**Background**

Crews who inspect dams, tanks, harbours and fish farms need to look closely at things under water and bring up small objects without sending a diver. They need a tethered underwater vehicle (ROV) with a camera, lights and a gripper arm that one person can carry and launch.

**Goals**
- Work down to 150 m (15 bar), rated IP 68.
- Drive ahead and astern, turn on the spot, rise and sink, and correct its own pitch.
- Carry 0.2 kg (weight in water) in the gripper.
- Grip with 25 N at the fingertips, take objects up to 75 mm across, close within 4 s, and keep its hold if power fails.
- Roll the gripper about its axis without a stop, also while standing on a flat bottom.
- Send colour video, with the view tilting from straight up to straight down, and light the work in dark water.
- Float level and just light, in fresh water and in the sea.
- Stop all motors within 1 s of losing commands.

**Constraints**
- At most 700 mm long, 330 mm wide and 360 mm high, without the tether.
- At most 11 kg in air.
- The surface unit exists. It gives isolated 240 V DC at up to 2 A, an RS-485 pair and a balanced video pair. The vehicle's rated draw is 260 W.
- The tether is 9 mm across and 150 m long, with 7 ohm out and back. It neither floats nor sinks in fresh water.
- The vehicle is hauled back by its tether, with a pull of up to 200 N.
- 100 vehicles a year.
- Choice of processes and suppliers is open.

---

**What 15 bar and a load at the nose ask for**

Every dry space sees 1.5 MPa from outside. Every shaft that leaves one is pushed in by the water and needs a seal that turns or slides under that pressure.

The payload weighs 2 N in water and hangs about 316 mm ahead of the centre of mass, which gives 0.62 N m nose-down. The restoring moment is about 4.4 N m per radian (94 N x 47 mm, from estimated centres), so the vehicle would tip some 8° if nothing held it.

**Two floats, with the lift jets between them**

Lift belongs high and weight low. A single foam slab on top would lie in the way of the vertical jets. Two 80 mm floats with axes 160 mm apart leave a lane for them.

Each float is an ABS tube with a 2 mm wall. Empty, a long tube of this section buckles at about 0.08 MPa (2 x 2200 / 0.88 x (2/78)³), so a rigid foam core carries the depth. A foam block under the deck moves the lift aft. Stainless weights on rods in the flooded skids set the trim.

**Four thrusters, none sideways**

One lift thruster would set depth but could not correct pitch. Two, 103 mm apart, cancel the payload's moment with 6 N each in opposite directions (0.62 / 0.103). I estimate 16 N from each. Two side thrusters 212 mm apart drive and steer. A fifth, sideways one is left out, so the pilot must turn in order to move across.

All four share shaft, seals, duct and propeller form. Side cans are 118 mm long and lift cans 90 mm. With a 118 mm can, the lift thruster's cable gland would run into the arm below.

A side motor gives 0.1 N m at 4,500 rpm. The propeller's shaft runs in two 625 bearings behind two PTFE lip seals. The seal land is at most 4.98 mm across, so it runs at 1.2 m/s (π x 4.98 mm x 75/s), against a rating of 2 m/s at 35 bar. An Oldham coupling keeps misalignment off the bearings. The lift can is thinnest at its locating groove, 1.5 mm, where hoop stress is 25 MPa (1.5 x 25 / 1.5).

**Flat pods on a common floor**

The boards need a room 31 mm wide and 39.5 mm high. A round bottle around that has a 50 mm bore and is about 55 mm across, against 40 mm for a box. Two bottles growing inwards would leave 32 mm where the 50 mm lift cans stand.

I mill box covers that close on an 8 mm 6061 chassis over an O-ring. The chassis is the floor of both pods and carries the glands. Taken as a strip that is only propped at its foot, the tall cover wall sees at most 87 MPa (0.75 x 1.5 x 39.5² / 4.5²), well under the alloy's yield of about 275 MPa. A rim on the chassis props the foot of that wall. Over the converter the starboard cover's roof is only 3 mm thick and sees about 120 MPa (0.75 x 1.5 x 31² / 3²).

**A camera hull across the bow**

A lengthwise hull with a front dome loses its view near 90°, where the dome meets the tube. A clear tube lying across the bow shows the camera the same wall at every tilt. It is acrylic, 110 mm across, and sees 16.5 MPa at its 5 mm seats (1.5 x 55 / 5), against a yield of about 70 MPa. Two acetal domes close it.

The camera weighs 22 g and sits some 30 mm off the tilt axis, which needs under 0.01 N m. The micro servo stalls at 0.18 N m. The bow lamps stand 104 mm to each side of the camera, so less lit silt lies in front of it. A third lamp is on the deck and a fourth is low beside the arm.

**Grip force, from fingertip to motor**

Each jaw needs 25 N x 120 mm = 3 N m. On 14 mm levers the pair asks 429 N of the push rod at mid-stroke, its worst place. A Tr8 x 1.5 screw makes that from 0.35 N m at a friction of 0.15. The gear motor gives 0.5 N m.

The thread's lead angle of 3.8° is well below its friction angle of about 8.8°, so the jaws hold without power. A 51100 thrust bearing takes the pull, and the motor's shaft floats in a slot, so no thrust reaches the gearbox. A disc spring behind the bearing takes the motor's run-on when the jaws shut. After a reversal the drive allows 1 N m briefly, to free the screw.

**Rolling without losing the grip**

If the grip motor stayed in the arm, each turn of the wrist would move the nut 1.5 mm and the jaws about 6°. The motor therefore rides on the wrist and is fed through a two-circuit slip ring.

Water pushes the 23 mm spindle neck in with 623 N (π/4 x 23² x 1.5). That is more than I allow one 6804 bearing, so two share it. They must be ordered as a matched pair, which the parts list doesn't ask for yet. The roll motor gives 1.5 N m, against an estimated 0.9 N m to break the seal away at depth. A clutch set to 2.2 N m protects the gearbox from knocks.

**Power and cables**

An isolated converter in the starboard pod makes 24 V. Its 25 W of heat crosses a soft pad to the cover. With every drive at its limit the tether carries 1.35 A and drops 9.5 V, or 4 %.

The tether ends in a moulded plug; every other jacketed cable is sealed on its bare jacket in M10 x 1 glands. Hoses over the exposed leads guard against chafing only. Inside the pods each tail has a service loop of 85 mm or more, so a board is plugged in with its face in sight and then turned over.

**Made by the hundred**

At 100 a year no piece justifies a mould.
- Pressure parts are turned or milled from 6061, acetal and acrylic.
- Frames are flat acetal profiles with holes drilled in the edges.
- Levers, tie rings and the deck are laser-cut.
- Cradles, spine, cheeks and propellers have shapes that no plate gives, so they are printed in PA12 powder.

**Building and opening it**

Thrusters, arm, lamps and camera hull are built as units. Cradles, yoke, spine and thrusters go on the chassis, then the bow frame, arm, skids and hull. Cables are threaded next, boards plugged and pods closed. The lift ducts, the floats and the tether go on last. To open a pod, the floats and the lift ducts come off first, since only 27 mm is free between its cover and the float, and the cover has to rise up to 42 mm to clear the soft pads. The arm opens at a union nut, so nothing inside twists.

**Check against the brief**

- **Depth, IP 68:** the stresses worked out here are well below yield; seals, foam and hull are to be tested under pressure.
- **Size:** met, at 603 x 292 x 335 mm of 700 x 330 x 360 mm.
- **Mass:** not shown yet. I estimate 9 to 10 kg, and 0.24 kg more with the weights for the sea, against 11 kg; to be weighed.
- **Motion, payload:** to be tested; thrust is an estimate.
- **Grip force:** met by calculation.
- **Opening:** met, about 84 mm between the tips.
- **Closing time:** met, 3.5 s (7 mm / 1.5 mm at 80 rpm), or about 3.8 s when the soft open stop was squeezed by 0.5 mm. The 4 s allowed need at least 75 rpm, so each motor's speed is to be checked.
- **Hold without power:** met by the thread.
- **Roll:** met, endless, also on a flat bottom. With the jaws wide open the fingers reach about 59 mm from the axis, which lies about 67 mm above the ground. On legs 15 mm shorter, at their lean of 22°, it would lie at 53 mm (67 - 15 x cos 22°), and the fingers would strike the ground from about 24° a jaw.
- **Video:** to be tested over the full tether.
- **View:** the tilt is met, ±90°. The view is partly missed: the arm blocks straight down, and the floats leave about 25° each side of straight up. A second camera beside the arm would see straight down, but needs its own housing, a lamp (all four shine forward), a cable entry (those in the pods are all taken) and a video switch (the tether has one video pair): does the buyer want it, and is the gap between the floats enough for looking up?
- **Light:** to be tested.
- **Trim:** to be tested in a tank; the sea needs two more weights in each skid, which must be packed with the vehicle and aren't in the model yet.
- **Motor stop:** the watchdogs are set to 0.5 s; to be tested.
- **Power:** met, about 260 W (206 for the thrusters, 28 for lamps, arm and camera, 25 lost in the converter), and 1.35 A of the 2 A at the drives' limits. RS-485 and video have a pair each.
- **Haul:** up to about 320 N on each of two screws in the rear frame (200 x 24 / 7.5 / 2); to be pull-tested.

One weak spot remains. Stainless screws touch aluminium, and the zinc anode protects the chassis and pods but not the thrusters, lamps and arm, which sit in plastic. The side cans, tail cones and lamp bases are anodised like the lift cans, since bare ones would corrode where stainless steel touches them, and the vehicle must be rinsed after use in the sea. This stays open: before release those units need bond leads to the anode or anodes of their own, and the model has neither.

The model below has a single camera. I won't release it until the buyer has answered on the view and the thrusters, lamps and arm have their bond leads or anodes.

design.py (build123d, millimetres) builds the pieces and their assembly, and ends with product, the parts list, where each made piece names the folder of its shop programs. Its other words: bodies: what moves as one, the first standing still; joins: how the copies of a body hold; joints: a tree, each at 0 in the pose drawn; flexible: thin and springy; stops: copies that meet at the end of a range; loops: pins that close a linkage; couples: gears, screws, belts and cables; order: each copy with the way it comes from, and how far; show: about six seconds of the product at work; along: threaded on before the wire is fixed; yearly: how many are made in a year; spec: the ratings, loads, sizes and flows of such a product; drives: what moves each axis; tools: tool points with their payload; balances: it walks, flies, swims or balances; harnesses: wires and cables with their ends, holds and runs, cut to length. Part 1 of 4:

FILE: design.py
"""Tethered inspection ROV: two floats, four ducted thrusters, a tilting camera and a three-finger gripper with wrist roll."""
import math
from functools import cache
from typing import NamedTuple

from build123d import *


# x runs forward and y to port; side -1 is starboard.
SIDES = (-1, 1)
FORE, AFT, PORT, STARBOARD, UP, DOWN = (1, 0, 0), (-1, 0, 0), (0, 1, 0), (0, -1, 0), (0, 0, 1), (0, 0, -1)
THIRDS = (0, 120, 240)
PITCH = {2: 0.4, 2.5: 0.45, 3: 0.5, 4: 0.7, 5: 0.8, 10: 1}  # M10 x 1 is the glands' thread
PILOT = {2.2: 1.7, 2.9: 2.3, 4.2: 3.3}  # holes for thread-forming screws
SLIP = 0.05  # play of a sealed spigot, off the shaft
BOND = 0.2  # play of a bonded spigot
RAMP = 2.75  # length of a seal's 20 degree lead-in for each millimetre that it rises
SINK, SUNK = 7.2, 0.24  # the countersink for M3 in a round face, and how far the head lies under it

# Floats and deck
FLOAT_D, FLOAT_WALL, FLOAT_Y, FLOAT_Z = 80, 2, 80, 268
FLOAT_AFT, FLOAT_FORE, FLOAT_SPIGOT = -185, 195, 12
FLOAT_R, FLOAT_BORE = FLOAT_D / 2, FLOAT_D - 2 * FLOAT_WALL
FLOAT_NUT_L, FLOAT_NUT_W, FLOAT_NUT_TOP = 20, 56, -18
FLOAT_SCREW_TURN, FLOAT_SCREW_SUNK = -7, 0.06
NOSE_HOLLOW, PLUG_RECESS = 30, 5
WING_Z = FLOAT_Z - FLOAT_R - 7  # underside of the float seats
PAD_X, PAD_L, PAD_T, PAD_FROM, PAD_ARC = -10, 50, 1, 21, 42
DECK_AFT, DECK_W, DECK_Z, DECK_T, DECK_BEND = -191, 93, 290, 2, 2
DECK_TAB_W, DECK_TAB_L, DECK_NOTCH = 28, 27, 18
STERN_AFT, STERN_L, STERN_W, STERN_H = -187, 74, 76, 64  # foam under the deck brings the lift over the weight

# Chassis and pods
CHASSIS_Z, CHASSIS_T, CHASSIS_FORE = 149, 8, 88
CHASSIS_TOP = CHASSIS_Z + CHASSIS_T
POD_X, POD_Y, POD_L, POD_W, POD_H, POD_R, POD_EDGE, POD_LEDGE = -16, 51, 188, 40, 44, 9, 4, 2
POD_WALL, POD_INNER_R = 4.5, 5.5
RIM_W, RIM_H, RIM_PLAY, RIM_LEAD = 2.4, 2, 0.1, 0.5  # a rim inside each cover props its walls against the water
POD_AFT, POD_FACE, POD_BACK = POD_X - POD_L / 2, POD_Y + POD_W / 2, POD_Y - POD_W / 2
FLANGE_AFT, FLANGE_FORE, FLANGE_Y, FLANGE_T, FLANGE_ROW = -44, 82, 86, 4, 79
COVER_SCREWS = [(-16, FLANGE_ROW), (75, FLANGE_ROW), (-68, 25), (17.5, 25)]
FLANGE_HOLES = [-7 + 9 * k for k in range(9)]  # for accessories: the chassis is tapped M3 under all but the two over the cradle's screws
SEAL_CORD, SEAL_GROOVE_W, SEAL_GROOVE_H, SEAL_R = 2, 2.7, 1.55, 7.5
ENTRY_X = {"J1": -82, "J2": -62, "J3": -40, "J4": -20, "J5": 0, "J6": 30, "J7": 55}  # glands by the socket that they serve
BOARD_L, BOARD_W, BOARD_T, STANDOFF_L = 174, 29, 1.6, 30
BOARD_HOLES = [(-83.5, 0), (-14, -9.5), (31, -9.5), (82, 0)]
BOARD_Z = CHASSIS_TOP + STANDOFF_L + BOARD_T
POD_CEILING = CHASSIS_TOP + POD_H - POD_WALL
CONVERTER_X, CONVERTER_L, CONVERTER_W, CONVERTER_H, CONVERTER_ROWS = -50.2, 47.9, 22.8, 7.2, 46.4  # 4623 ChiP package, on the back of the starboard board
POWER_LEAD, SIGNAL_LEAD, CONVERTER_LEAD_T, CONVERTER_LEAD_L = (1.52, 2), (1.02, 1.5), 0.4, 4.2  # a lead's width and its hole
CONVERTER_LEADS = [(-CONVERTER_ROWS / 2, 8, *POWER_LEAD), *[(-CONVERTER_ROWS / 2, y, *SIGNAL_LEAD) for y in (1.38, -1.38, -4.13)], (-CONVERTER_ROWS / 2, -8, *POWER_LEAD),
                   *[(CONVERTER_ROWS / 2, y, *POWER_LEAD) for y in (8.25, 2.75, -2.75, -8.25)]]  # from pin 1 on, seen from the module's top
GAP_PAD_T, PAD_RECESS_L, PAD_RECESS_W, PAD_RECESS_H = 3, 54, 27, 1.5  # a recess in the cover leaves 2.2 +-0.46 over the module: its pad is squeezed by 11 to 42 %
CONVERTER_POST_X = -33  # a post under the board takes the pad's push
CROSS_BRIDGE_W, WELL_R, BOND_SCREW = 21, 4.5, (12, -16.5)  # the lift jets pass down between the pods

# Frames, legs and skids
FRAME_T, SADDLE_X, SADDLE_SCREW_Y = 10, -96, 15
FRONT_X = CHASSIS_FORE + FRAME_T / 2
FRONT_SCREW_Y, STAY_SCREW, BOW_SCREW_Y, BOW_SCREW_Z, WASHER_T = (-65, -51, 51, 65), (76.5, 124), 15, 93, 1
REAR_T, BOW_T, LEG_X = 15, 16, (-82.5, 125)
SKID_D, SKID_WALL, SKID_Y, SKID_AFT, SKID_FORE, SKID_SPIGOT = 38, 3, 91.6, -108, 165, 14
SKID_R, SKID_BORE = SKID_D / 2, SKID_D - 2 * SKID_WALL
LEG_LEAN, LEG_D, LEG_TOP, LEG_PEG_D, LEG_PEG_L = 22, 14, 67, 10, 12
WEIGHT_L, WEIGHT_BORE, WEIGHTS, TRIM_X = 9.7, 6.6, 2, -20  # the weights in each skid, as set for fresh water
TRIM_ROD_L = LEG_X[1] - LEG_X[0] - LEG_PEG_D - 0.5  # it lies between the legs
ANODE_X, ANODE_TURN, ANODE_D, ANODE_T, LUG_T = 4, 50, 16, 4.5, 0.8
CABLE_EYE, CABLE_EYE_D, LAMP_EYE, LAMP_EYE_D, CABLE_CHAMFER = (46, 104), 10, (61.5, 107), 5, 0.8  # cables pass the front frame freely
LAMP_TIE, TIE_HOLE, TIE_SPAN = (60, 185), 4.5, 10  # holes for a tie
EYE_Z, EYE_WASHER_T, EYE_REACH, EYE_R, EYE_WIRE = 132, 1.6, 17, 11, 5.8
TOW_RISE, TOW_SWING, BALE_R, BALE_WIRE, MESH_FROM, MESH_TO = 25, 45, 3.5, 2.5, 80, 160  # a mesh grip on the tether
LINK_R, LINK_STRAIGHT, LINK_WIRE = 6, 15, 3  # a quick link joins the grip to the eye
TETHER_ELBOW, TETHER_BOOT = 28, 24
YOKE_H, YOKE_SCREW_X = 25, (12, 23)
CLAMP_X, CLAMP_L, CLAMP_SCREW_Y, CLAMP_GAP, CLAMP_EAR = (36.5, 125), 15, 24.5, 1, 7

# Thrusters: z runs toward the propeller from the can's end
SIDE_X, SIDE_Y, SIDE_Z = -37, 106, 128
LIFT_X, LIFT_Z = (-34, 69), 205
CAN_D, CAN_BORE, CAN_SEAT, SPIGOT_L, CAP_FLANGE = 50, 45, 46, 8, 2
SIDE_CAN, LIFT_CAN = 118, 90  # the shorter can clears the arm
SIDE_MOTOR, LIFT_MOTOR, MOTOR_D, MOTOR_FACE, MOTOR_HOLES = 65, 50, 36, -16, 25
TAG_PITCH, TAG_L = 14, 3  # solder tags of the motors
RING_T, RING_BORE, ROD_R, EAR_D = 2, 43, 29, 7.6
CAP_FACE, CAP_GLAND, CAP_RECESS = 6.5, 12, -2
TAIL_L, TAIL_SEAT_D, STRUT_Z, STRUT_ANGLES = 54, 26, 35, (60, 180, 300)
STRUT_D, STRUT_ROOT, STRUT_STUD, STRUT_FLAT_FROM = 7, 12.5, 5.4, 31
DUCT_IN, DUCT_OUT, DUCT_D, DUCT_EXIT_D, DUCT_SEAT = 30, 85, 80, 72, 36.5
SHAFT_D, SHAFT_FROM, SHAFT_TO, SHAFT_FLAT = 5, 2.2, 78, 2
LAND_D, LAND_FROM, CHROME = 4.9, 36, 0.04  # the seals' land is ground under size, and is 4.98 at most when chromed and polished
STUB_D, STUB_FROM, DRIVE_PIN_D = 4, 55.5, 1.5  # thread and pin hole are thinner than the land, so that the lips pass them
BEARING_D, BEARING_W, BEARING_Z = 16, 5, (8, 24)  # 625
TAIL_WEB = BEARING_Z[1] + BEARING_W
CLIP_T, CLIP_Z = 0.7, (13, 23.3)
LIP_D, LIP_W, LIP_Z, INNER_LIP_D, INNER_LIP_W, INNER_LIP_Z = 15, 6, 47.5, 13, 5, 40.5  # either seal alone holds 35 bar, and each has a wall behind its lip
BACK_UP_T, BACK_UP_BORE, LIP_BORE = 1.5, 5.4, 4.7
COUPLING_D, COUPLING_L, COUPLING_DISC_T, COUPLING_TENON_W, COUPLING_TENON_H = 12, 15, 4, 3, 1.4  # an Oldham coupling at z = 0 keeps side loads off the bearings
SET_SCREW_Z, SET_SCREW_L, MOTOR_PILOT = [s * (COUPLING_L + COUPLING_DISC_T) / 4 for s in SIDES], 4, 13
SHAFT_FLAT_TO = COUPLING_L / 2 - 0.5
PROP_D, PROP_PITCH, HUB_D, HUB_FROM, HUB_TO, DRIVE_PIN_Z = 65, 32, 17, 56, 72, 57.3
BLADE = [(6, 13, 3), (12, 19, 2.8), (20, 24, 2.4), (28, 21, 2), (PROP_D / 2 - 0.5, 10, 1.6)]  # radius, chord, thickness
BLADE_EDGE = 0.9
BAND_W, BAND_T, BRIDGE_W, BRIDGE_BACK = 9, 0.6, 22, 34
SIDE_BAND_X, LIFT_BAND_Z = (-28, 53), (130, 176)
WORM_RISE = 4.5  # a clip's worm over the face that its band lies on
BAND_GROOVE_W, BAND_SEAT_R = 10, BRIDGE_W / 2  # a side band slides over the half-round floor of its groove as it is drawn tight
WORM_TURN, KEY_Z, KEY_W, KEY_H = 35, 142, 4, 1  # a rib of the spine lies in a groove of each lift can and takes its thrust
CRADLE_AFT, CRADLE_SCREW_X = -36, (FLANGE_HOLES[1], FLANGE_HOLES[-1])

# Cables: each gland seals on the bare jacket of a stock cable, and the thick leads are hoses over them
GLAND_H, GLAND_THREAD, HULL_GLAND_THREAD = 12, 8, 15
ARM_CABLE, LAMP_CABLE, MOTOR_CABLE, LINK_CABLE = 3.9, 4.1, 4.6, 6  # diameters
TETHER_D = 9  # a 5 mm core of 36 g/m in foam of 0.62 g/cm3 weighs 63.3 g/m, and displaces 63.6 in fresh water

# Camera hull: places on it count from its centre
HULL_X, HULL_Z, HULL_D, HULL_BORE, HULL_BAND = 160, 152, 110, 100, 96
DOME_POLE, DOME_FLOOR, DOME_SPIGOT, DOME_WALL = 52, 36, 18, 6
DOME_SCREW_Z, DOME_SCREW_ANGLES = -5, (120, 300)  # screws keep the domes in the window, on the wet side of the seals
HULL_CAST_BORE, HULL_RELIEF, HULL_RELIEF_L = 98, 101.8, 7.5  # the screw holes lie in a wider bore, which the O-ring passes untouched
PRY_ANGLES, PRY_AT, PRY_D, PRY_H = (145, 290), 57, 10, 1.5  # notches in each dome's rim for a plastic lever
DOME_GLAND, DOME_GLAND_SEAT, DOME_VENT, DOME_VENT_SEAT = (23, -7), 44, (5, -22), 47
POLE_SCREWS, CHEEK_T, CHEEK_SCREW_Z = [(-13, 6), (-3, 13)], 5, (164, 176)
POLE_Y, FLOOR_Y = HULL_BAND / 2 + DOME_POLE, HULL_BAND / 2 + DOME_FLOOR
FOOT_SCREWS, FOOT_T = [(-14, -20), (-14, 20)], 3
SERVO_Y, SERVO_EARS, SERVO_TOP = -40, (-19.2, 8.6), 13.8
CRADLE_HALF, HORN_L, HORN_W, HORN_T, HORN_HUB, SPLINE_L = 23, 14, 4.5, 1.4, 7, 2.6
BUSH_Y, CAMERA_BOARD_Y, CAMERA_BOARD_HOLES = 25, 35, [(-20, -12), (-20, 12), (16, 0)]
CAMERA_BOARD_L, CAMERA_BOARD_W, CAMERA_BOARD_R, CAMERA_BOARD_EYE = 50, 60, 8, 6
CAMERA_X, CAMERA_HOLES, CAMERA_SOCKET, TILT = 16, 28, 4.2, 20

# Lamps: z runs forward from the back
LAMP_D, LAMP_L, LAMP_FLANGE, LAMP_RIM, LAMP_BASE, LENS_T = 36, 39, 3.5, 5.5, 18, 6
LAMP_SCREWS = [(-9, -9.5), (9, -9.5)]
LED_BOARD_D, LED_SCREW_R = 25, 9.5
STRAP_T, STRAP_W, STRAP_HOLES, LAMP_TAB_T = 4, 14, (36, 48), 6
BOW_LAMP, LOW_LAMP = (124, 104, 206), (23, -49, 66.5)
LOW_STRAP_LEAN = 25  # the low lamp shines between the leg and the arm
DECK_LAMP = (SADDLE_X + FRAME_T / 2 + DECK_T + STRAP_T, 0, 317)

# Arm: z runs forward from the floor of the collar, x to port and y up
ARM_X, ARM_Z, ARM_D, ARM_BORE = 174, 67, 32, 27  # the open jaws reach 59 from the axis, and roll clear of the ground
ARM_FROM, ARM_TO, ARM_FLANGE_D, ARM_FLANGE_T = -210, 12, 36, 3
ARM_SEAT, ARM_RELIEF, ARM_RELIEF_L = 28, 29.2, 7  # the screw holes lie in a wider bore, which the O-ring passes untouched
ARM_SCREW_Z, ARM_SCREW_ANGLES, END_CAP_T, END_CAP_L, END_NOSE_L, END_NOSE_BORE = ARM_FROM + 4, (30, 150, 270), 4, 16, 8, 13
COLLAR_D, COLLAR_FROM, COLLAR_TO = 47, -3, 14
COLLAR_THREAD, COLLAR_THREAD_TO = 38, 11  # M38 x 1
WRIST_D, WRIST_BORE, WRIST_TO, WRIST_GAP, WRIST_BEARING_Z, WRIST_BEARING_W = 37, 32, 77.5, 1, (47, 62), 7
WRIST_BEAD_D, WRIST_WAIST, WRIST_BEAD_TO = 38.5, (20, 34), 38  # a ring at the collar, and a bead ahead of it
SPINDLE_D, SPINDLE_NECK = 20, 23
WRIST_SPACER_L, INNER_RIB_FROM = WRIST_BEARING_Z[1] - WRIST_BEARING_Z[0] - WRIST_BEARING_W, 2
SPINDLE_END, HOUSING_FLOOR, UNDERCUT = 37.5, 37, 1.8  # M20 x 1 takes the thrust housing, whose nose clamps both inner rings to the spindle's shoulder
HOUSING_NOSE_D, HOUSING_NOSE_L, SUPPORT_T, SUPPORT_BORE = 22, 3.5, 1, 27  # the nose turns inside the circlip's lugs, and a ring keeps these off the inner ring
CASTLE_W, CASTLE_H, SLEEVE_FLATS = 4, 2.5, 24  # four slots in the housing for a tube spanner, and two flats on the sleeve
HEAD_D, HEAD_FACE, TONGUE_TO, TONGUE_T = 40, 100.5, 115, 14.8
HOUSING_D, THRUST_Z, THRUST_WASHER_T = 31, 34.5, 1.5
ARM_MOTOR_D, ARM_MOTOR_L, ARM_MOTOR_HOLES, ARM_MOTOR_PILOT, ARM_SHAFT_D, ARM_SHAFT_FLAT, ARM_FLAT_L = 22, 62, 17, 10, 6, 2.5, 10
GRIP_FACE, ROLL_FACE, GRIP_SCREW_SEAT, GRIP_SCREW_ROOM, ROLL_WEB, MOTOR_ROOM = 13.5, -114, 4.2, 4.8, 3, ARM_MOTOR_D + 0.2
SLEEVE_D, SLEEVE_THREAD, SLEEVE_FROM, SLEEVE_TO, PLUG_L, DOWEL_D = 25.4, 27, -66, 20.5, 7, 3  # M27 x 1
SLIP_RING_Z, SLIP_RING_L, SLIP_RING_HUB, SLIP_RING_BORE, SLIP_RING_TAB = SLEEVE_FROM - 1, 16, 5, 7, 5
CLUTCH_Z, CLUTCH_D, CLUTCH_L, CLUTCH_SCREW_L = -96, 20, 24, 6
ROLL_D, ROLL_FROM, ROLL_TO, WIRE_WAY = 26.6, ARM_FROM + END_CAP_L + 1, SLIP_RING_Z - SLIP_RING_HUB, 11.7
LEAD, STROKE, NUT_FROM, NUT_TO = 1.5, 7, 59, 80
BUFFER_D, BUFFER_T = 13.5, 3  # the open stop is soft: it gives 0.5 mm under the motor's 400 N
SCREW_FROM, SCREW_THREAD, NUT_SET_SCREW_Z = GRIP_FACE + 2.5, (NUT_FROM - 3, NUT_TO - 9), NUT_TO - 4.5
TANG_L, TANG_T, TANG_SLOT = 6, 4, 4.05  # the motor's two flats float in a slot of the screw, so no thrust reaches the gearbox
PUSH_D, PUSH_MOUTH, PUSH_SEAL_Z, NUT_ROOM = 10, 10.8, (92, 95), 14.4
PIVOT_Z, PIVOT_Y, PIN_D, CROSS_PIN_D = 110, 14, 5, 6
CROSS_PIN_Z = PIVOT_Z - STROKE / 2
LEVER_T, FINGER_T, FINGER_EDGE, MIDDLE_SPAN, JAW_SPAN = 2, 12, 1, 15, 23.4
FINGER_BOLTS, FINGER_POST = [(14, 2.5), (28, 3)], (40, 3.5)  # from the pivot
TEETH_CENTRE, TEETH_R, TEETH_FROM, TOOTH_STEP, TOOTH_LAND, TEETH = (58, 108.5), 99, -102, 5.6, 1.2, 9

# Thrust bearing 51100 of the lead screw, 15 kN at rest
THRUST_BALL_BEARING_BORE = 10  # bore of the shaft washer
THRUST_BALL_BEARING_OD = 24  # outside diameter of the housing washer
THRUST_BALL_BEARING_H = 9  # height
THRUST_BALL_BEARING_HB = 11  # bore of the housing washer, clear of the shaft
THRUST_BALL_BEARING_R = 0.3  # smallest corner radius of the washers
THRUST_BALL_BEARING_BALL = 4.762  # ball diameter
THRUST_BALL_BEARING_N = 10  # balls
THRUST_BORE = THRUST_BALL_BEARING_BORE

# Disc spring DIN 2093 A 20 behind that bearing: it takes the motor's run-on when the jaws shut
DISC_SPRING_OD = 20  # outside
DISC_SPRING_ID = 10.2  # inside
DISC_SPRING_T = 1.1  # thickness
DISC_SPRING_H0 = 0.45  # height of the cone, travel to flat
DISC_SPRING_L0 = DISC_SPRING_H0 + DISC_SPRING_T  # height, unloaded

# Circlip DIN 472 32 x 1.2 of the wrist bearings
INTERNAL_CIRCLIP_T = 1.2  # ring thickness
INTERNAL_CIRCLIP_LUG = 5.4  # height of the lugs, across the ring
INTERNAL_CIRCLIP_B = 3.2  # ring's width opposite the gap
INTERNAL_CIRCLIP_HOLE = 2.5  # plier holes
INTERNAL_CIRCLIP_GROOVE = 33.7  # groove diameter
INTERNAL_CIRCLIP_GAP = 6.6  # gap between the lugs, fitted
CIRCLIP_FACE, CIRCLIP_GROOVE_W = WRIST_BEARING_Z[0] - SUPPORT_T, 1.3

# Sockets: their nets from pin 1 on
TETHER_NETS, DATA_NETS = ("+240V", None, "HV_RETURN"), ("BUS_A", "BUS_B", "VIDEO_P", "VIDEO_N")
LINK_NETS = ("LINK_24V", "BUS_A", "VIDEO_P", "GND", "BUS_B", "VIDEO_N")
HULL_NETS = ("HULL_24V", *LINK_NETS[1:])
ARM_NETS, DEPTH_NETS = ("GRIP_A", "GRIP_B", "ROLL_A", "ROLL_B"), ("+5V", "DEPTH", "GND")
SERVO_NETS, CAMERA_NETS = ("GND", "+5V", "TILT"), ("+5V", "GND", "VIDEO_P", "VIDEO_N")


class Bore(NamedTuple):
    """A drilled hole; depth is to the drill's tip, and thread the length that is tapped to d."""
    at: tuple
    along: tuple
    d: float
    depth: float
    thread: float = 0
    ream: bool = False
    sink: float = 0


def polar(r, angle, *rest):
    return (r * math.cos(math.radians(angle)), r * math.sin(math.radians(angle)), *rest)


def facing(at, z, x=None):
    """The place at a point whose z axis points along z."""
    return Location(Plane(tuple(at), z_dir=tuple(z)) if x is None else Plane(tuple(at), x_dir=tuple(x), z_dir=tuple(z)))


def outline(plane, *path):
    """A closed sketch. A point is (u, v), (u, v, "C", chamfer) or (u, v, "R", fillet); a number between two points is the radius of an arc."""
    with BuildSketch(plane) as sketch:
        with BuildLine():
            last, radius = path[0], None
            for item in (*path[1:], path[0]):
                if not isinstance(item, tuple):
                    radius = item
                    continue
                RadiusArc(last[:2], item[:2], radius) if radius else Line(last[:2], item[:2])
                last, radius = item, None
        make_face()
        for u, v, kind, size in (p for p in path if isinstance(p, tuple) and len(p) == 4):
            corner = sketch.vertices().sort_by_distance((u, v, 0))[0]
            chamfer(corner, size) if kind == "C" else fillet(corner, size)
    return sketch.sketch


def profile(*path):
    """The half section (radius, z) of a turned piece."""
    return outline(Plane.XZ, *path)


def both_sides(*half):
    """A path and its mirror image about u = 0."""
    return (*half, *((-p[0], *p[1:]) if isinstance(p, tuple) else p for p in reversed(half)))


def groove(r, root, start, end):
    return (r, start), (root, start), (root, end), (r, end)


def drill(bores):
    """Cuts the holes into the piece that is being built."""
    holes = []
    for b in bores:
        r = (b.d - PITCH[b.d] if b.thread else b.d) / 2
        mouth = [(b.sink / 2, 0), (b.d / 2, (b.sink - b.d) / 2)] if b.sink else [(b.d / 2, 0)]
        tapped = [(b.d / 2, b.thread), (r, b.thread)] if b.thread else []
        section = profile((0, 0), *mouth, *tapped, (r, b.depth - 0.6 * r), (0, b.depth))
        holes.append(revolve(facing(b.at, b.along) * section, Axis(b.at, b.along), mode=Mode.PRIVATE))
    add(holes, mode=Mode.SUBTRACT)


def radial(r, angle, z, *sizes, **more):
    return Bore(polar(r, angle, z), polar(-1, angle, 0), *sizes, **more)


def standing(z, d, height, mode=Mode.ADD, at=(0, 0)):
    """A cylinder from z upward."""
    with Locations((*at, z + height / 2)):
        Cylinder(d / 2, abs(height), mode=mode)


def block(x, y, z, mode=Mode.ADD):
    """A box between the two values of each axis."""
    with Locations(tuple(sum(span) / 2 for span in (x, y, z))):
        Box(*(abs(span[1] - span[0]) for span in (x, y, z)), mode=mode)


# ---------------------------------------------------------------- floats and deck
FLOAT_SCREW_X = (FLOAT_AFT + FLOAT_SPIGOT / 2, FLOAT_FORE - FLOAT_SPIGOT / 2)
FLOAT_SEAT_X = (SADDLE_X, FRONT_X)
FLOAT_END_BORES = [radial(FLOAT_BORE / 2, a, -FLOAT_SPIGOT / 2, 2, 6.5, 5) for a in THIRDS]
FLOAT_NUT_BORES = [Bore((0, 0, -FLOAT_BORE / 2), UP, 5, 15, 11.5)]


def float_screws(side):
    """Where each small screw meets the tube, and the way out there."""
    ways = [(0, side * y, z) for y, z in (polar(1, a + FLOAT_SCREW_TURN) for a in THIRDS)]
    return [((x, FLOAT_R * out[1], FLOAT_R * out[2]), out) for x in FLOAT_SCREW_X for out in ways]


def float_bores(side):
    return [Bore((x, 0, -FLOAT_R), UP, 5.5, 5) for x in FLOAT_SEAT_X] + [Bore(at, tuple(-Vector(out)), 2.4, 4, sink=4.6) for at, out in float_screws(side)]


@cache
def make_float_tube(side):
    with BuildPart() as tube:
        with BuildSketch(Plane.YZ.offset(FLOAT_AFT)):
            Circle(FLOAT_R)
            Circle(FLOAT_BORE / 2, mode=Mode.SUBTRACT)
        extrude(amount=FLOAT_FORE - FLOAT_AFT)
        drill(float_bores(side))
    return tube.part


def make_starboard_float_tube():
    return make_float_tube(-1)


def make_port_float_tube():
    return make_float_tube(1)


@cache
def make_float_core():  # rigid closed-cell foam that backs the tube at depth
    with BuildPart() as core:
        with BuildSketch(Plane.YZ.offset(FLOAT_AFT + FLOAT_SPIGOT)):
            Circle((FLOAT_BORE - BOND) / 2)
        extrude(amount=FLOAT_FORE - FLOAT_AFT - 2 * FLOAT_SPIGOT)
        for x in FLOAT_SEAT_X:
            block((x - (FLOAT_NUT_L + BOND) / 2, x + (FLOAT_NUT_L + BOND) / 2), (-FLOAT_R, FLOAT_R), (-FLOAT_R, FLOAT_NUT_TOP + BOND / 2), Mode.SUBTRACT)
    return core.part


@cache
def make_float_nut():  # cemented behind the tube's wall, which its screw clamps to the seat; the blind thread lets no water in
    with BuildPart() as nut:
        with BuildSketch(Plane.YZ):
            Circle(FLOAT_BORE / 2)
            with Locations((0, FLOAT_NUT_TOP)):
                Rectangle(FLOAT_NUT_W, FLOAT_R, align=(Align.CENTER, Align.MAX), mode=Mode.INTERSECT)
        extrude(amount=FLOAT_NUT_L / 2, both=True)
        drill(FLOAT_NUT_BORES)
    return nut.part


@cache
def make_float_nose():
    spigot = (FLOAT_BORE - BOND) / 2
    with BuildPart() as nose:
        revolve(profile((0, FLOAT_R), FLOAT_R, (FLOAT_R, 0), (spigot, 0), (spigot, -FLOAT_SPIGOT, "C", 1), (NOSE_HOLLOW, -FLOAT_SPIGOT),
                        (NOSE_HOLLOW, 16), -34, (16, NOSE_HOLLOW), (0, NOSE_HOLLOW)), Axis.Z)
        drill(FLOAT_END_BORES)
    return nose.part


@cache
def make_float_plug():
    spigot = (FLOAT_BORE - BOND) / 2
    with BuildPart() as plug:
        revolve(profile((0, -PLUG_RECESS), (29, -PLUG_RECESS), (29, 0, "C", 1), (spigot, 0), (spigot, -FLOAT_SPIGOT, "C", 1), (0, -FLOAT_SPIGOT)), Axis.Z)
        drill(FLOAT_END_BORES)
    return plug.part


@cache
def make_pad():
    with BuildPart() as pad:
        revolve(profile((FLOAT_R, 0), (FLOAT_R + PAD_T, 0), (FLOAT_R + PAD_T, PAD_L), (FLOAT_R, PAD_L)), Axis.Z, PAD_ARC)
    return pad.part


DECK_L = SADDLE_X + FRAME_T / 2 - DECK_AFT
DECK_HOLES = [DECK_LAMP[2] - drop - DECK_Z for drop in STRAP_HOLES]


def deck_plan():
    """The flat top of the deck, with a notch for the lamp's cable; the origin lies over the saddle's front face."""
    edge, tab, front = DECK_W / 2, DECK_TAB_W / 2, -DECK_BEND - DECK_T
    return outline(Plane.XY, (-DECK_L, -edge, "R", 2), (-DECK_NOTCH, -edge, "R", 2), (-DECK_NOTCH, -tab, "R", 10), (-DECK_BEND, -tab), (-DECK_BEND, tab),
                   (front, tab), (front, edge, "R", 2), (-DECK_L, edge, "R", 2))


@cache
def make_deck():
    with BuildPart() as deck:
        extrude(deck_plan(), DECK_T, dir=UP)
        tab = outline(Plane.XZ, (-DECK_BEND, 0), DECK_BEND, (0, -DECK_BEND), (0, -DECK_TAB_L), (DECK_T, -DECK_TAB_L), (DECK_T, -DECK_BEND), -DECK_BEND - DECK_T, (-DECK_BEND, DECK_T))
        extrude(tab, DECK_TAB_W / 2, both=True)
        drill([Bore((0, 0, z), FORE, 4.5, 5) for z in DECK_HOLES])
    return deck.part


@cache
def make_stern_float():  # its lift presses it against the deck
    with BuildPart() as foam:
        block((0, STERN_L), (-STERN_W / 2, STERN_W / 2), (-STERN_H / 2, STERN_H / 2))
    return foam.part


# ---------------------------------------------------------------- chassis and pods
def pod_points(points):
    """Places on the drive boards, which hang face down, as places on the chassis."""
    return [(POD_X + x, s * POD_Y - y) for s in SIDES for x, y in points]


def down_through(points, d, **more):
    return [Bore((x, y, CHASSIS_T), DOWN, d, CHASSIS_T + 7, **more) for x, y in points]


CONVERTER_POST = (POD_X + CONVERTER_POST_X, -POD_Y)
CHASSIS_BORES = [
    *down_through([(x, s * POD_Y) for s in SIDES for x in ENTRY_X.values()], 10, thread=CHASSIS_T + 2),
    *down_through([(x, s * y) for s in SIDES for x, y in COVER_SCREWS], 5, thread=CHASSIS_T + 2),
    *down_through([(x, s * SADDLE_SCREW_Y) for s in SIDES for x in (SADDLE_X, LEG_X[0])] + [(x, 0) for x in YOKE_SCREW_X], 4.5),
    *down_through([(x, s * FLANGE_ROW) for s in SIDES for x in CRADLE_SCREW_X], 4.5, sink=9.2),
    *down_through([BOND_SCREW], 4, thread=CHASSIS_T + 2),
    *[Bore((x, y, CHASSIS_T), DOWN, 3, 6.8, 5) for x, y in [CONVERTER_POST, *pod_points(BOARD_HOLES)] + [(x, s * FLANGE_ROW) for s in SIDES for x in FLANGE_HOLES if x not in CRADLE_SCREW_X]]]
CHASSIS_EDGE_BORES = [Bore((CHASSIS_FORE, y, CHASSIS_T / 2), AFT, 4, 10.6, 8.2) for y in FRONT_SCREW_Y]
MID_X, WELL_GAP = sum(LIFT_X) / 2, CAN_D / 2 + 2


def seal_track(width, z):
    """A band under the middle of a pod's wall."""
    with BuildSketch(Plane.XY.offset(z)) as track:
        RectangleRounded(POD_L - POD_WALL + width, POD_W - POD_WALL + width, SEAL_R + width / 2)
        RectangleRounded(POD_L - POD_WALL - width, POD_W - POD_WALL - width, SEAL_R - width / 2, mode=Mode.SUBTRACT)
    return track.sketch


def pod_rims():
    length, width = POD_L - 2 * (POD_WALL + RIM_PLAY), POD_W - 2 * (POD_WALL + RIM_PLAY)
    with BuildSketch(Plane.XY.offset(CHASSIS_T)) as rims:
        with Locations(*[(POD_X, s * POD_Y) for s in SIDES]):
            RectangleRounded(length, width, POD_INNER_R)
            RectangleRounded(length - 2 * RIM_W, width - 2 * RIM_W, POD_INNER_R, mode=Mode.SUBTRACT)
    return rims.sketch


def rear_well():
    """The way of the rear lift jet, from pod to pod; its aft corners stay for the covers' lugs."""
    aft, bridge, (lug_x, lug_y) = LEG_X[0] + REAR_T / 2, MID_X - CROSS_BRIDGE_W / 2, COVER_SCREWS[2]
    half = (aft, lug_y - 7), (lug_x + 8, lug_y - 7), (lug_x + 8, POD_BACK), (bridge, POD_BACK), (bridge, BRIDGE_W / 2), (LIFT_X[0] + WELL_GAP, BRIDGE_W / 2)
    return outline(Plane.XY, *[(x, s * y, "R", WELL_R) for s in SIDES for x, y in half[::s]])


@cache
def make_chassis():  # the floor of both pods
    bridge, tongue = MID_X + CROSS_BRIDGE_W / 2, LIFT_X[1] - WELL_GAP
    front_well = [(*corner, "R", WELL_R) for corner in ((CHASSIS_FORE, POD_BACK), (bridge, POD_BACK), (bridge, BRIDGE_W / 2), (tongue, BRIDGE_W / 2))]
    with BuildPart() as chassis:
        extrude(outline(Plane.XY, (POD_AFT, 0), (POD_AFT, POD_FACE, "R", POD_R), (FLANGE_AFT, POD_FACE, "R", 6), (FLANGE_AFT, FLANGE_Y, "R", 5),
                        (CHASSIS_FORE, FLANGE_Y, "R", 8), *front_well, (tongue, 0)), CHASSIS_T, dir=UP)
        mirror(about=Plane.XZ)
        extrude(pod_rims(), RIM_H)
        chamfer([edge for top in chassis.faces().group_by(Axis.Z)[-1] for edge in top.outer_wire().edges()], RIM_LEAD)
        extrude(rear_well(), CHASSIS_T, dir=UP, mode=Mode.SUBTRACT)
        for s in SIDES:
            extrude(Pos(POD_X, s * POD_Y) * seal_track(SEAL_GROOVE_W, CHASSIS_T), -SEAL_GROOVE_H, mode=Mode.SUBTRACT)
        drill(CHASSIS_BORES + CHASSIS_EDGE_BORES)
    return chassis.part


def cover_bores(side):
    holes = [(x, y, 5.5) for x, y in COVER_SCREWS] + [(x, FLANGE_ROW, 4) for x in FLANGE_HOLES]
    return [Bore((x - POD_X, side * (y - POD_Y), 0), UP, d, FLANGE_T + 3) for x, y, d in holes]


def cover_foot():
    """The plan of the port cover at its flange and its two inboard lugs."""
    end, wall, edge = POD_L / 2, POD_W / 2, FLANGE_Y - POD_Y
    lugs = [p for x, y in COVER_SCREWS[2:] for p in ((x - POD_X - 6, -wall, "R", 5.5), (x - POD_X - 6, y - POD_Y - 6, "R", 5), (x - POD_X + 6, y - POD_Y - 6, "R", 5), (x - POD_X + 6, -wall, "R", 5.5))]
    return outline(Plane.XY, (-end, -wall, "R", POD_R), *lugs, (end, -wall, "R", POD_R), (end, 4), (FLANGE_FORE - POD_X, wall), (FLANGE_FORE - POD_X, edge, "R", 5),
                   (FLANGE_AFT - POD_X, edge, "R", 5), (FLANGE_AFT - POD_X, wall + POD_LEDGE, "R", 6), (-end, wall + POD_LEDGE, "R", POD_R))


@cache
def make_port_pod_cover():
    with BuildPart() as cover:
        with BuildSketch():
            RectangleRounded(POD_L, POD_W, POD_R)
        extrude(amount=POD_H)
        fillet(cover.edges().group_by(Axis.Z)[-1], POD_EDGE)
        extrude(cover_foot(), FLANGE_T, dir=UP)
        with BuildSketch():
            RectangleRounded(POD_L - 2 * POD_WALL, POD_W - 2 * POD_WALL, POD_INNER_R)
        extrude(amount=POD_H - POD_WALL, mode=Mode.SUBTRACT)
        drill(cover_bores(1))
    return cover.part


@cache
def make_starboard_pod_cover():
    with BuildPart() as cover:
        mirror(make_port_pod_cover(), Plane.XZ)
        with BuildSketch(Plane.XY.offset(POD_H - POD_WALL)):  # room for the converter's pad
            with Locations((CONVERTER_X, 0)):
                RectangleRounded(PAD_RECESS_L, PAD_RECESS_W, POD_INNER_R)
        extrude(amount=PAD_RECESS_H, mode=Mode.SUBTRACT)
    return cover.part


@cache
def make_drive_board():
    with BuildPart() as board:
        with BuildSketch():
            RectangleRounded(BOARD_L, BOARD_W, POD_EDGE)
            with Locations(*BOARD_HOLES):
                Circle(1.6, mode=Mode.SUBTRACT)
        extrude(amount=BOARD_T)
    return board.part


@cache
def make_starboard_drive_board():
    with BuildPart() as board:
        add(make_drive_board())
        for x, y, _, hole in CONVERTER_LEADS:
            standing(0, hole, BOARD_T, Mode.SUBTRACT, (CONVERTER_X + x, -y))
    return board.part


def make_port_drive_board():
    return make_drive_board()


# ---------------------------------------------------------------- frames, legs and skids
def on_leg(along, across=0):
    """(y, z) of a point on the port leg, measured from the skid's axis."""
    (ay, az), (cy, cz) = polar(along, 90 + LEG_LEAN), polar(across, LEG_LEAN)
    return SKID_Y + ay + cy, SKID_R + az + cz


def on_float(angle):
    y, z = polar(FLOAT_R, angle)
    return FLOAT_Y + y, FLOAT_Z + z


def float_seat(angle):
    return (on_float(280)[0], WING_Z, "R", 1.5), on_float(280), FLOAT_R, on_float(angle)


LEG_BOSS = [(*on_leg(LEG_TOP, -8), "R", 1), (*on_leg(LEG_TOP, 8), "R", 1), (*on_leg(LEG_TOP + 13, 8), "R", 3)]
LEG_SCREW = on_leg(LEG_TOP + LEG_PEG_L / 2)


def leg_sockets(thickness):
    (y, z), (dy, dz) = on_leg(LEG_TOP), polar(1, 90 + LEG_LEAN)
    return [b for s in SIDES for b in (Bore((0, s * y, z), (0, s * dy, dz), LEG_PEG_D + 0.1, 26), Bore((thickness / 2, s * LEG_SCREW[0], LEG_SCREW[1]), AFT, 4.5, thickness + 2))]


SADDLE_BORES = [*[Bore((0, s * SADDLE_SCREW_Y, CHASSIS_TOP), UP, PILOT[4.2], 20) for s in SIDES],
                *[Bore((0, s * FLOAT_Y, WING_Z), UP, 5.5, 10) for s in SIDES],
                *[Bore((FRAME_T / 2, 0, DECK_Z + z), AFT, PILOT[4.2], FRAME_T + 2) for z in DECK_HOLES]]
FRONT_CABLE_BORES = [*[Bore((face * FRAME_T / 2, s * y, z), (-face, 0, 0), d, FRAME_T + 4, sink=d + 2 * CABLE_CHAMFER)
                       for (y, z), d in ((CABLE_EYE, CABLE_EYE_D), (LAMP_EYE, LAMP_EYE_D)) for face in SIDES for s in SIDES],
                     *[Bore((FRAME_T / 2, s * LAMP_TIE[0] + t * TIE_SPAN / 2, LAMP_TIE[1]), AFT, TIE_HOLE, FRAME_T + 4) for s in SIDES for t in SIDES]]
FRONT_SCREWS = [(y, CHASSIS_Z + CHASSIS_T / 2) for y in FRONT_SCREW_Y]
STAY_SCREWS = [(s * STAY_SCREW[0], STAY_SCREW[1]) for s in SIDES]  # a second row, into the cradles, takes the bow's moment
FRONT_BORES = [*FRONT_CABLE_BORES,
               *[Bore((FRAME_T / 2, y, z), AFT, 4.5, FRAME_T + 2) for y, z in FRONT_SCREWS + STAY_SCREWS],
               *[Bore((FRAME_T / 2, s * BOW_SCREW_Y, BOW_SCREW_Z), AFT, 5.5, FRAME_T + 2) for s in SIDES],
               *[Bore((0, s * FLOAT_Y, WING_Z), UP, 5.5, 10) for s in SIDES],
               *[Bore((0, s * POD_FACE, z), (0, -s, 0), PILOT[4.2], 23) for s in SIDES for z in CHEEK_SCREW_Z]]
REAR_BORES = leg_sockets(REAR_T) + [Bore((0, s * SADDLE_SCREW_Y, CHASSIS_Z), DOWN, PILOT[4.2], 20) for s in SIDES]
REAR_BORES += [Bore((REAR_T / 2, 0, EYE_Z), AFT, 6.5, REAR_T + 3)]
BOW_BACK = FRONT_X + FRAME_T / 2 - LEG_X[1]
BOW_BORES = [*leg_sockets(BOW_T), *[Bore((BOW_BACK, s * BOW_SCREW_Y, BOW_SCREW_Z), FORE, 5, 20, 16) for s in SIDES],
             *[Bore((0, s * CLAMP_SCREW_Y, ARM_Z + CLAMP_GAP), UP, PILOT[4.2], 15) for s in SIDES]]


@cache
def make_saddle():
    half = (24, CHASSIS_TOP), (24, 204, "R", 6), (50, 204, "R", 6), (68, WING_Z, "R", 6), *float_seat(210), (DECK_TAB_W / 2, 248, "R", 6), (DECK_TAB_W / 2, DECK_Z - 2.5, "R", 2)
    with BuildPart() as saddle:
        extrude(outline(Plane.YZ, *both_sides(*half)), FRAME_T / 2, both=True)
        drill(SADDLE_BORES)
    return saddle.part


@cache
def make_front_frame():
    y, z = STAY_SCREW
    half = ((40, 84, "R", 6), (54, 96, "R", 6), (68, 101, "R", 5), (68, 114, "R", 5), (y + 6.5, z - 7, "R", 4), (y + 6.5, z + 7, "R", 4), (POD_FACE, 142, "R", 4), (POD_FACE, WING_Z, "R", 3.5), *float_seat(235),
            (44, 230, "R", 6), (POD_BACK - 1, 209, "R", 6), (POD_BACK - 1, 102, "R", 8))
    with BuildPart() as frame:
        extrude(outline(Plane.YZ, *both_sides(*half)), FRAME_T / 2, both=True)
        drill(FRONT_BORES)
    return frame.part


@cache
def make_rear_frame():
    half = (20, 90, "R", 20), *LEG_BOSS, (50, 96, "R", 10), (24, 112, "R", 10), (24, CHASSIS_Z)
    with BuildPart() as frame:
        extrude(outline(Plane.YZ, *both_sides(*half)), REAR_T / 2, both=True)
        drill(REAR_BORES)
    return frame.part


@cache
def make_bow_beam():  # carries the front legs and the arm
    middle = (29, ARM_Z + CLAMP_GAP), (29, 83, "R", 5.5), (52, 83, "R", 6), *LEG_BOSS, (30, 95, "R", 6), (22, 100, "R", 3)
    with BuildPart() as beam:
        extrude(outline(Plane.YZ, *both_sides(*middle)), BOW_T / 2, both=True)
        with BuildSketch(Plane.YZ.offset(BOW_BACK)):
            with Locations((0, BOW_SCREW_Z)):
                RectangleRounded(42, 14, 3)
        extrude(amount=-BOW_BACK)
        with Locations(facing((0, 0, ARM_Z), FORE)):
            Cylinder(ARM_D / 2, BOW_T, mode=Mode.SUBTRACT)
        drill(BOW_BORES)
    return beam.part


CLAMP_BORES = [Bore((0, s * CLAMP_SCREW_Y, -CLAMP_GAP), DOWN, 4.5, CLAMP_EAR + 2) for s in SIDES]


@cache
def make_arm_clamp():
    with BuildPart() as clamp:
        with BuildSketch(Plane.YZ) as section:
            Circle(ARM_D / 2 + 3.5)
            Rectangle(58, 2 * CLAMP_EAR)
            fillet(section.vertices().filter_by(lambda v: abs(v.X) < ARM_D / 2 + 3), 3.2)
            with Locations((0, -CLAMP_GAP)):
                Rectangle(60, 30, align=(Align.CENTER, Align.MIN), mode=Mode.SUBTRACT)
            Circle(ARM_D / 2, mode=Mode.SUBTRACT)
        extrude(section.sketch, CLAMP_L / 2, both=True)
        drill(CLAMP_BORES)
    return clamp.part


BAND_SLOTS = [(s * (LIFT_X[1] - MID_X - BRIDGE_BACK), s * (LIFT_X[1] - MID_X - BRIDGE_BACK - 6.5)) for s in SIDES]
YOKE_SLOT_Z = LIFT_BAND_Z[1] - CHASSIS_TOP - 6
YOKE_BORES = [Bore((x - MID_X, 0, YOKE_H), DOWN, 4.5, YOKE_H + 2) for x in YOKE_SCREW_X]


def between_cans(z, seat=CAN_D / 2):
    """The plan of a bar with a seat for a lift thruster at each end."""
    with BuildSketch(Plane.XY.offset(z)) as plan:
        Rectangle(LIFT_X[1] - LIFT_X[0], BRIDGE_W)
        with Locations(*[(x - MID_X, 0) for x in LIFT_X]):
            Circle(seat, mode=Mode.SUBTRACT)
    return plan.sketch


@cache
def make_yoke():
    with BuildPart() as yoke:
        extrude(between_cans(0), YOKE_H)
        for slot in BAND_SLOTS:
            block(slot, (-BRIDGE_W, BRIDGE_W), (YOKE_SLOT_Z, YOKE_H), Mode.SUBTRACT)
        drill(YOKE_BORES)
    return yoke.part


@cache
def make_spine():  # lower seats of the lift thrusters and rear seat of the arm
    x0, x1 = CLAMP_X[0] - MID_X - CLAMP_L / 2, CLAMP_X[0] - MID_X + CLAMP_L / 2
    with BuildPart() as spine:
        extrude(between_cans(118), CHASSIS_Z - 118)
        extrude(outline(Plane.XZ, (-18, 118), (x0, 90), (x1, 90), (x1, 118)), BRIDGE_W / 2, both=True)
        extrude(outline(Plane.YZ.offset(x0), *both_sides((29, ARM_Z + CLAMP_GAP), (29, 86, "R", 4), (BRIDGE_W / 2, 98))), CLAMP_L, dir=FORE)
        with Locations(facing((x0, 0, ARM_Z), FORE)):
            Cylinder(ARM_D / 2, 2 * CLAMP_L, mode=Mode.SUBTRACT)
        extrude(between_cans(KEY_Z, CAN_D / 2 - KEY_H + BOND), KEY_W / 2 - BOND, both=True)
        for slot in BAND_SLOTS:
            block(slot, (-BRIDGE_W, BRIDGE_W), (LIFT_BAND_Z[0] - 6, LIFT_BAND_Z[0] + 6), Mode.SUBTRACT)
        drill([Bore((x - MID_X, 0, CHASSIS_Z), DOWN, PILOT[4.2], 15) for x in YOKE_SCREW_X])
        drill([Bore((CLAMP_X[0] - MID_X, s * CLAMP_SCREW_Y, ARM_Z + CLAMP_GAP), UP, PILOT[4.2], 15) for s in SIDES])
    return spine.part

@cache
def make_port_cradle():  # its origin lies on the thruster's axis
    top = CHASSIS_Z - SIDE_Z
    with BuildPart() as cradle:
        block((CRADLE_AFT, CHASSIS_FORE), (-BRIDGE_BACK, -22), (-BRIDGE_W / 2, top))
        with Locations(facing((0, 0, 0), FORE)):
            Cylinder(CAN_D / 2, 2 * SIDE_CAN, mode=Mode.SUBTRACT)
        for x in SIDE_BAND_X:
            with BuildSketch(Plane.YZ.offset(x)):
                with Locations((BAND_SEAT_R - BRIDGE_BACK, 0)):
                    Rectangle(CAN_D, CAN_D)
                    Circle(BAND_SEAT_R, mode=Mode.SUBTRACT)
            extrude(amount=BAND_GROOVE_W / 2, both=True, mode=Mode.SUBTRACT)
        for x in CRADLE_SCREW_X:
            standing(top, 5, -10, Mode.SUBTRACT, (x, FLANGE_ROW - SIDE_Y))
        drill([Bore((CHASSIS_FORE, STAY_SCREW[0] - SIDE_Y, STAY_SCREW[1] - SIDE_Z), AFT, PILOT[4.2], 17)])
    return cradle.part


LOW_LAMP_PLACE = facing(LOW_LAMP, FORE, (0, *polar(-1, LOW_STRAP_LEAN)))


@cache
def make_starboard_cradle():  # with a lug for the low lamp
    lamp = Pos(0, SIDE_Y, -SIDE_Z) * LOW_LAMP_PLACE
    with BuildPart() as cradle:
        mirror(make_port_cradle(), Plane.XZ)
        extrude(outline(Plane(lamp), *both_sides((6, 6 - STRAP_HOLES[0], "R", 3), (6, -STRAP_HOLES[1] - 15))), 13, dir=FORE)
        drill([Bore(tuple((lamp * Pos(0, -h)).position), FORE, PILOT[4.2], 15) for h in STRAP_HOLES])
    return cradle.part


SKID_SCREW_X = (*LEG_X, SKID_AFT + SKID_SPIGOT / 2, SKID_FORE - SKID_SPIGOT / 2)
ANODE_WAY = (0, *polar(1, 90 - ANODE_TURN))
ANODE_SEAT = (ANODE_X, *polar(SKID_R, 90 - ANODE_TURN))
SKID_BORES = [*[Bore((x, 0, SKID_R), DOWN, LEG_PEG_D + 0.1, 8) for x in LEG_X], Bore(ANODE_SEAT, tuple(-Vector(ANODE_WAY)), 4, 6),
              *[Bore((x, 0, -SKID_R), UP, 3.4, 6, sink=SINK) for x in SKID_SCREW_X],
              *[Bore((x, 0, -SKID_R), UP, 4, 6) for x in (-65, 108, 140)], *[Bore((x, 0, SKID_R), DOWN, 2.5, 6) for x in (-68, 139)]]  # water comes in and air leaves
SKID_CAP_BORES = [radial(SKID_BORE / 2, 0, -SKID_SPIGOT / 2, 3, 10.5, 8.5)]
LEG_BORES = [Bore((LEG_PEG_D / 2, 0, LEG_TOP + LEG_PEG_L / 2), AFT, 4, LEG_PEG_D + 5, LEG_PEG_D + 2)]
# A leg passes through the skid's upper wall and stands on the lower one, free to turn until the screw from below is tight
LEG_FOOT = (0, -SKID_BORE / 2), -SKID_BORE / 2, (LEG_PEG_D / 2, -math.sqrt(SKID_BORE ** 2 - LEG_PEG_D ** 2) / 2), (LEG_PEG_D / 2, SKID_R)
FOOT_BORE = Bore((0, 0, -SKID_BORE / 2), UP, 3, 10.5, 8.5)
LEG_PEG = (LEG_PEG_D / 2, LEG_TOP), (LEG_PEG_D / 2, LEG_TOP + LEG_PEG_L, "C", 0.8), (0, LEG_TOP + LEG_PEG_L)
LEG_HEX, LEG_HEX_FROM, LEG_HEX_TO = 19, 23, 33


@cache
def make_skid_tube():
    with BuildPart() as tube:
        with BuildSketch(Plane.YZ.offset(SKID_AFT)):
            Circle(SKID_R)
            Circle(SKID_BORE / 2, mode=Mode.SUBTRACT)
        extrude(amount=SKID_FORE - SKID_AFT)
        drill(SKID_BORES)
    return tube.part


@cache
def make_skid_cap():
    spigot = (SKID_BORE - BOND) / 2
    with BuildPart() as cap:
        revolve(profile((0, SKID_R), SKID_R, (SKID_R, 0), (spigot, 0), (spigot, -SKID_SPIGOT, "C", 1), (0, -SKID_SPIGOT)), Axis.Z)
        drill(SKID_CAP_BORES)
    return cap.part


@cache
def make_trim_weight():  # two nuts set it along its rod
    r = (SKID_BORE - BOND) / 2
    with BuildPart() as weight:
        revolve(profile((WEIGHT_BORE / 2, 0), (r, 0, "C", 1), (r, WEIGHT_L, "C", 1), (WEIGHT_BORE / 2, WEIGHT_L)), Axis.Z)
    return weight.part


@cache
def make_rear_leg():
    with BuildPart() as leg:
        revolve(profile(*LEG_FOOT, (LEG_D / 2, SKID_R), (LEG_D / 2, LEG_TOP), *LEG_PEG), Axis.Z)
        drill([*LEG_BORES, FOOT_BORE])
    return leg.part


@cache
def make_front_leg():
    with BuildPart() as leg:
        revolve(profile(*LEG_FOOT, (LEG_D / 2, SKID_R), (LEG_D / 2, LEG_HEX_FROM), (10.8, LEG_HEX_FROM, "C", 1), (10.8, LEG_HEX_TO, "C", 1), (8.5, LEG_HEX_TO), (8.5, 42, "C", 0.5),
                        (7.5, 42), (7.5, LEG_TOP, "C", 0.5), *LEG_PEG), Axis.Z)
        with BuildSketch(Plane.XY.offset(LEG_HEX_FROM)):
            Circle(LEG_HEX)
            RegularPolygon(LEG_HEX / 2, 6, major_radius=False, rotation=30, mode=Mode.SUBTRACT)
        extrude(amount=LEG_HEX_TO - LEG_HEX_FROM, mode=Mode.SUBTRACT)
        drill([*LEG_BORES, FOOT_BORE])
    return leg.part


# ---------------------------------------------------------------- thrusters
SPIGOT_R, CAN_GROOVE = (CAN_SEAT - SLIP) / 2, (-5.5, -5.5 + SEAL_GROOVE_W)
CAN_PLUG = ((SPIGOT_R, -SPIGOT_L, "C", 0.6), *groove(SPIGOT_R, CAN_SEAT / 2 - SEAL_GROOVE_H, *CAN_GROOVE), (SPIGOT_R, 0),
            (CAN_D / 2, 0), (CAN_D / 2, CAP_FLANGE), (RING_BORE / 2 - 0.2, CAP_FLANGE))
TAIL_BORES = [radial(STRUT_ROOT, a, STRUT_Z, 4, 8.3, 6.1) for a in STRUT_ANGLES]
DUCT_BORES = [radial(DUCT_D / 2, a, STRUT_Z, 3.4, 6, sink=SINK) for a in STRUT_ANGLES]
CAP_BORES = [Bore((CAP_GLAND, 0, CAP_FACE), DOWN, 10, 16, 11)]
MOUNT_SEAT = MOTOR_FACE + 3
MOUNT_BORES = [radial(8, 0, SET_SCREW_Z[1], 4, 4)]
MOUNT_SCREWS = [(0, s * MOTOR_HOLES / 2) for s in SIDES]
SHAFT_BORES = [radial(STUB_D / 2, 0, DRIVE_PIN_Z, DRIVE_PIN_D + 0.1, STUB_D + 2)]


@cache
def make_can(length):
    r, seat, depth = CAN_BORE / 2, CAN_SEAT / 2, SPIGOT_L + 1
    with BuildPart() as can:
        revolve(profile((CAN_D / 2, 0), (CAN_D / 2, -length), (seat, -length, "C", 0.7), (seat, depth - length), (r, depth + 1 - length), (r, -depth - 1), (seat, -depth), (seat, 0, "C", 0.7)), Axis.Z)
    return can.part


def make_side_can():
    return make_can(SIDE_CAN)


@cache
def make_lift_can():
    middle = KEY_Z - LIFT_Z
    with BuildPart() as can:
        add(make_can(LIFT_CAN))
        revolve(profile(*groove(CAN_D / 2, CAN_D / 2 - KEY_H, middle - KEY_W / 2, middle + KEY_W / 2)), Axis.Z, mode=Mode.SUBTRACT)
    return can.part


@cache
def make_tail_cone():
    seat, web, ledge, hole = BEARING_D / 2, TAIL_WEB, LIP_Z - BACK_UP_T, BACK_UP_BORE / 2
    outside = *CAN_PLUG, (RING_BORE / 2 - 0.2, 5), (15.5, 9), (TAIL_SEAT_D / 2, 22), (TAIL_SEAT_D / 2, 40), (10, TAIL_L)
    inside = ((LIP_D / 2, TAIL_L, "C", 0.5), (LIP_D / 2, ledge), (INNER_LIP_D / 2, ledge, "C", 0.3), (INNER_LIP_D / 2, INNER_LIP_Z), (hole, INNER_LIP_Z),
              (hole, web + 0.5), (6, web + 0.5), (6, web), (seat, web), (seat, 1, "C", 0.3), (9.2, 1), (9.2, -1), (9, -1), (9, -SPIGOT_L))  # M18 x 1 for the motor mount
    with BuildPart() as cone:
        revolve(profile(*outside, *inside), Axis.Z)
        with PolarLocations(0, 3, STRUT_ANGLES[0]):  # flats for the struts
            block((STRUT_ROOT, TAIL_SEAT_D), (-STRUT_D, STRUT_D), (STRUT_FLAT_FROM, TAIL_L), Mode.SUBTRACT)
        drill(TAIL_BORES)
    return cone.part


@cache
def make_front_cap():
    with BuildPart() as cap:
        revolve(profile((0, CAP_RECESS), (17.5, CAP_RECESS), (17.5, -SPIGOT_L), *CAN_PLUG, (RING_BORE / 2 - 0.2, CAP_FACE, "R", 2), (0, CAP_FACE)), Axis.Z)
        drill(CAP_BORES)
    return cap.part


@cache
def make_tie_ring():
    with BuildPart() as ring:
        with BuildSketch():
            Circle(CAN_D / 2)
            with PolarLocations(ROD_R - 3, 3):
                SlotCenterToCenter(6, EAR_D)
            Circle(RING_BORE / 2, mode=Mode.SUBTRACT)
            with PolarLocations(ROD_R, 3):
                Circle(1.7, mode=Mode.SUBTRACT)
        extrude(amount=RING_T)
    return ring.part


@cache
def make_motor_mount():  # screws into the tail cone, where its nose centres in the bearings' seat and keeps them
    nose = (BEARING_D - SLIP) / 2
    with BuildPart() as mount:
        revolve(profile((MOTOR_PILOT / 2, MOTOR_FACE, "C", 0.3), (MOTOR_D / 2, MOTOR_FACE, "C", 0.5), (MOTOR_D / 2, -SPIGOT_L, "C", 0.5), *groove(9, 8.3, -SPIGOT_L, -6)[1:], (9, -1, "C", 0.6),
                        (nose, -1), (nose, BEARING_Z[0], "C", 0.3), (MOTOR_PILOT / 2, BEARING_Z[0])), Axis.Z)
        with Locations(*[(x, y, -SPIGOT_L) for x, y in MOUNT_SCREWS]):
            Hole(1.7)
        for at in MOUNT_SCREWS:
            standing(MOUNT_SEAT, 6, -SPIGOT_L - MOUNT_SEAT, Mode.SUBTRACT, at)
        drill(MOUNT_BORES)
    return mount.part


@cache
def make_shaft_spacer():  # between the outer rings of the two bearings
    with BuildPart() as spacer:
        standing(BEARING_Z[0] + BEARING_W, BEARING_D - 0.1, BEARING_Z[1] - BEARING_Z[0] - BEARING_W)
        Hole(6.5)
    return spacer.part


@cache
def make_back_up_ring():  # carries the outer seal on a ledge of the tail cone, clear of the inner one
    with BuildPart() as ring:
        standing(LIP_Z, LIP_D - SLIP, -BACK_UP_T)
        standing(LIP_Z, BACK_UP_BORE, -BACK_UP_T, Mode.SUBTRACT)
    return ring.part


@cache
def make_propeller_shaft():  # hard chromed where the lips run; the room between them is packed with waterproof grease
    r = SHAFT_D / 2
    grooves = *groove(r, 2, CLIP_Z[0] - 0.05, CLIP_Z[0] + CLIP_T), *groove(r, 2, CLIP_Z[1], CLIP_Z[1] + CLIP_T + 0.05)  # DIN 6799, size 4
    with BuildPart() as shaft:
        revolve(profile((0, SHAFT_FROM), (r, SHAFT_FROM, "C", 0.4), *grooves, (r, LAND_FROM), (LAND_D / 2, LAND_FROM), (LAND_D / 2, STUB_FROM - 2),
                        (STUB_D / 2, STUB_FROM), (STUB_D / 2, SHAFT_TO, "C", 0.5), (0, SHAFT_TO)), Axis.Z)
        block((SHAFT_FLAT, r), (-r, r), (SHAFT_FROM, SHAFT_FLAT_TO), Mode.SUBTRACT)
        drill(SHAFT_BORES)
    return shaft.part


@cache
def make_duct():
    r, throat = DUCT_D / 2, PROP_D / 2 + 1
    with BuildPart() as duct:
        revolve(profile((r, DUCT_IN, "R", 1), (r, 42), -260, (DUCT_EXIT_D / 2, DUCT_OUT, "R", 0.8), (throat, DUCT_OUT, "R", 0.8), (throat, 60), 90, (DUCT_SEAT, 39), (DUCT_SEAT, DUCT_IN, "R", 1.5)), Axis.Z)
        drill(DUCT_BORES)
    return duct.part
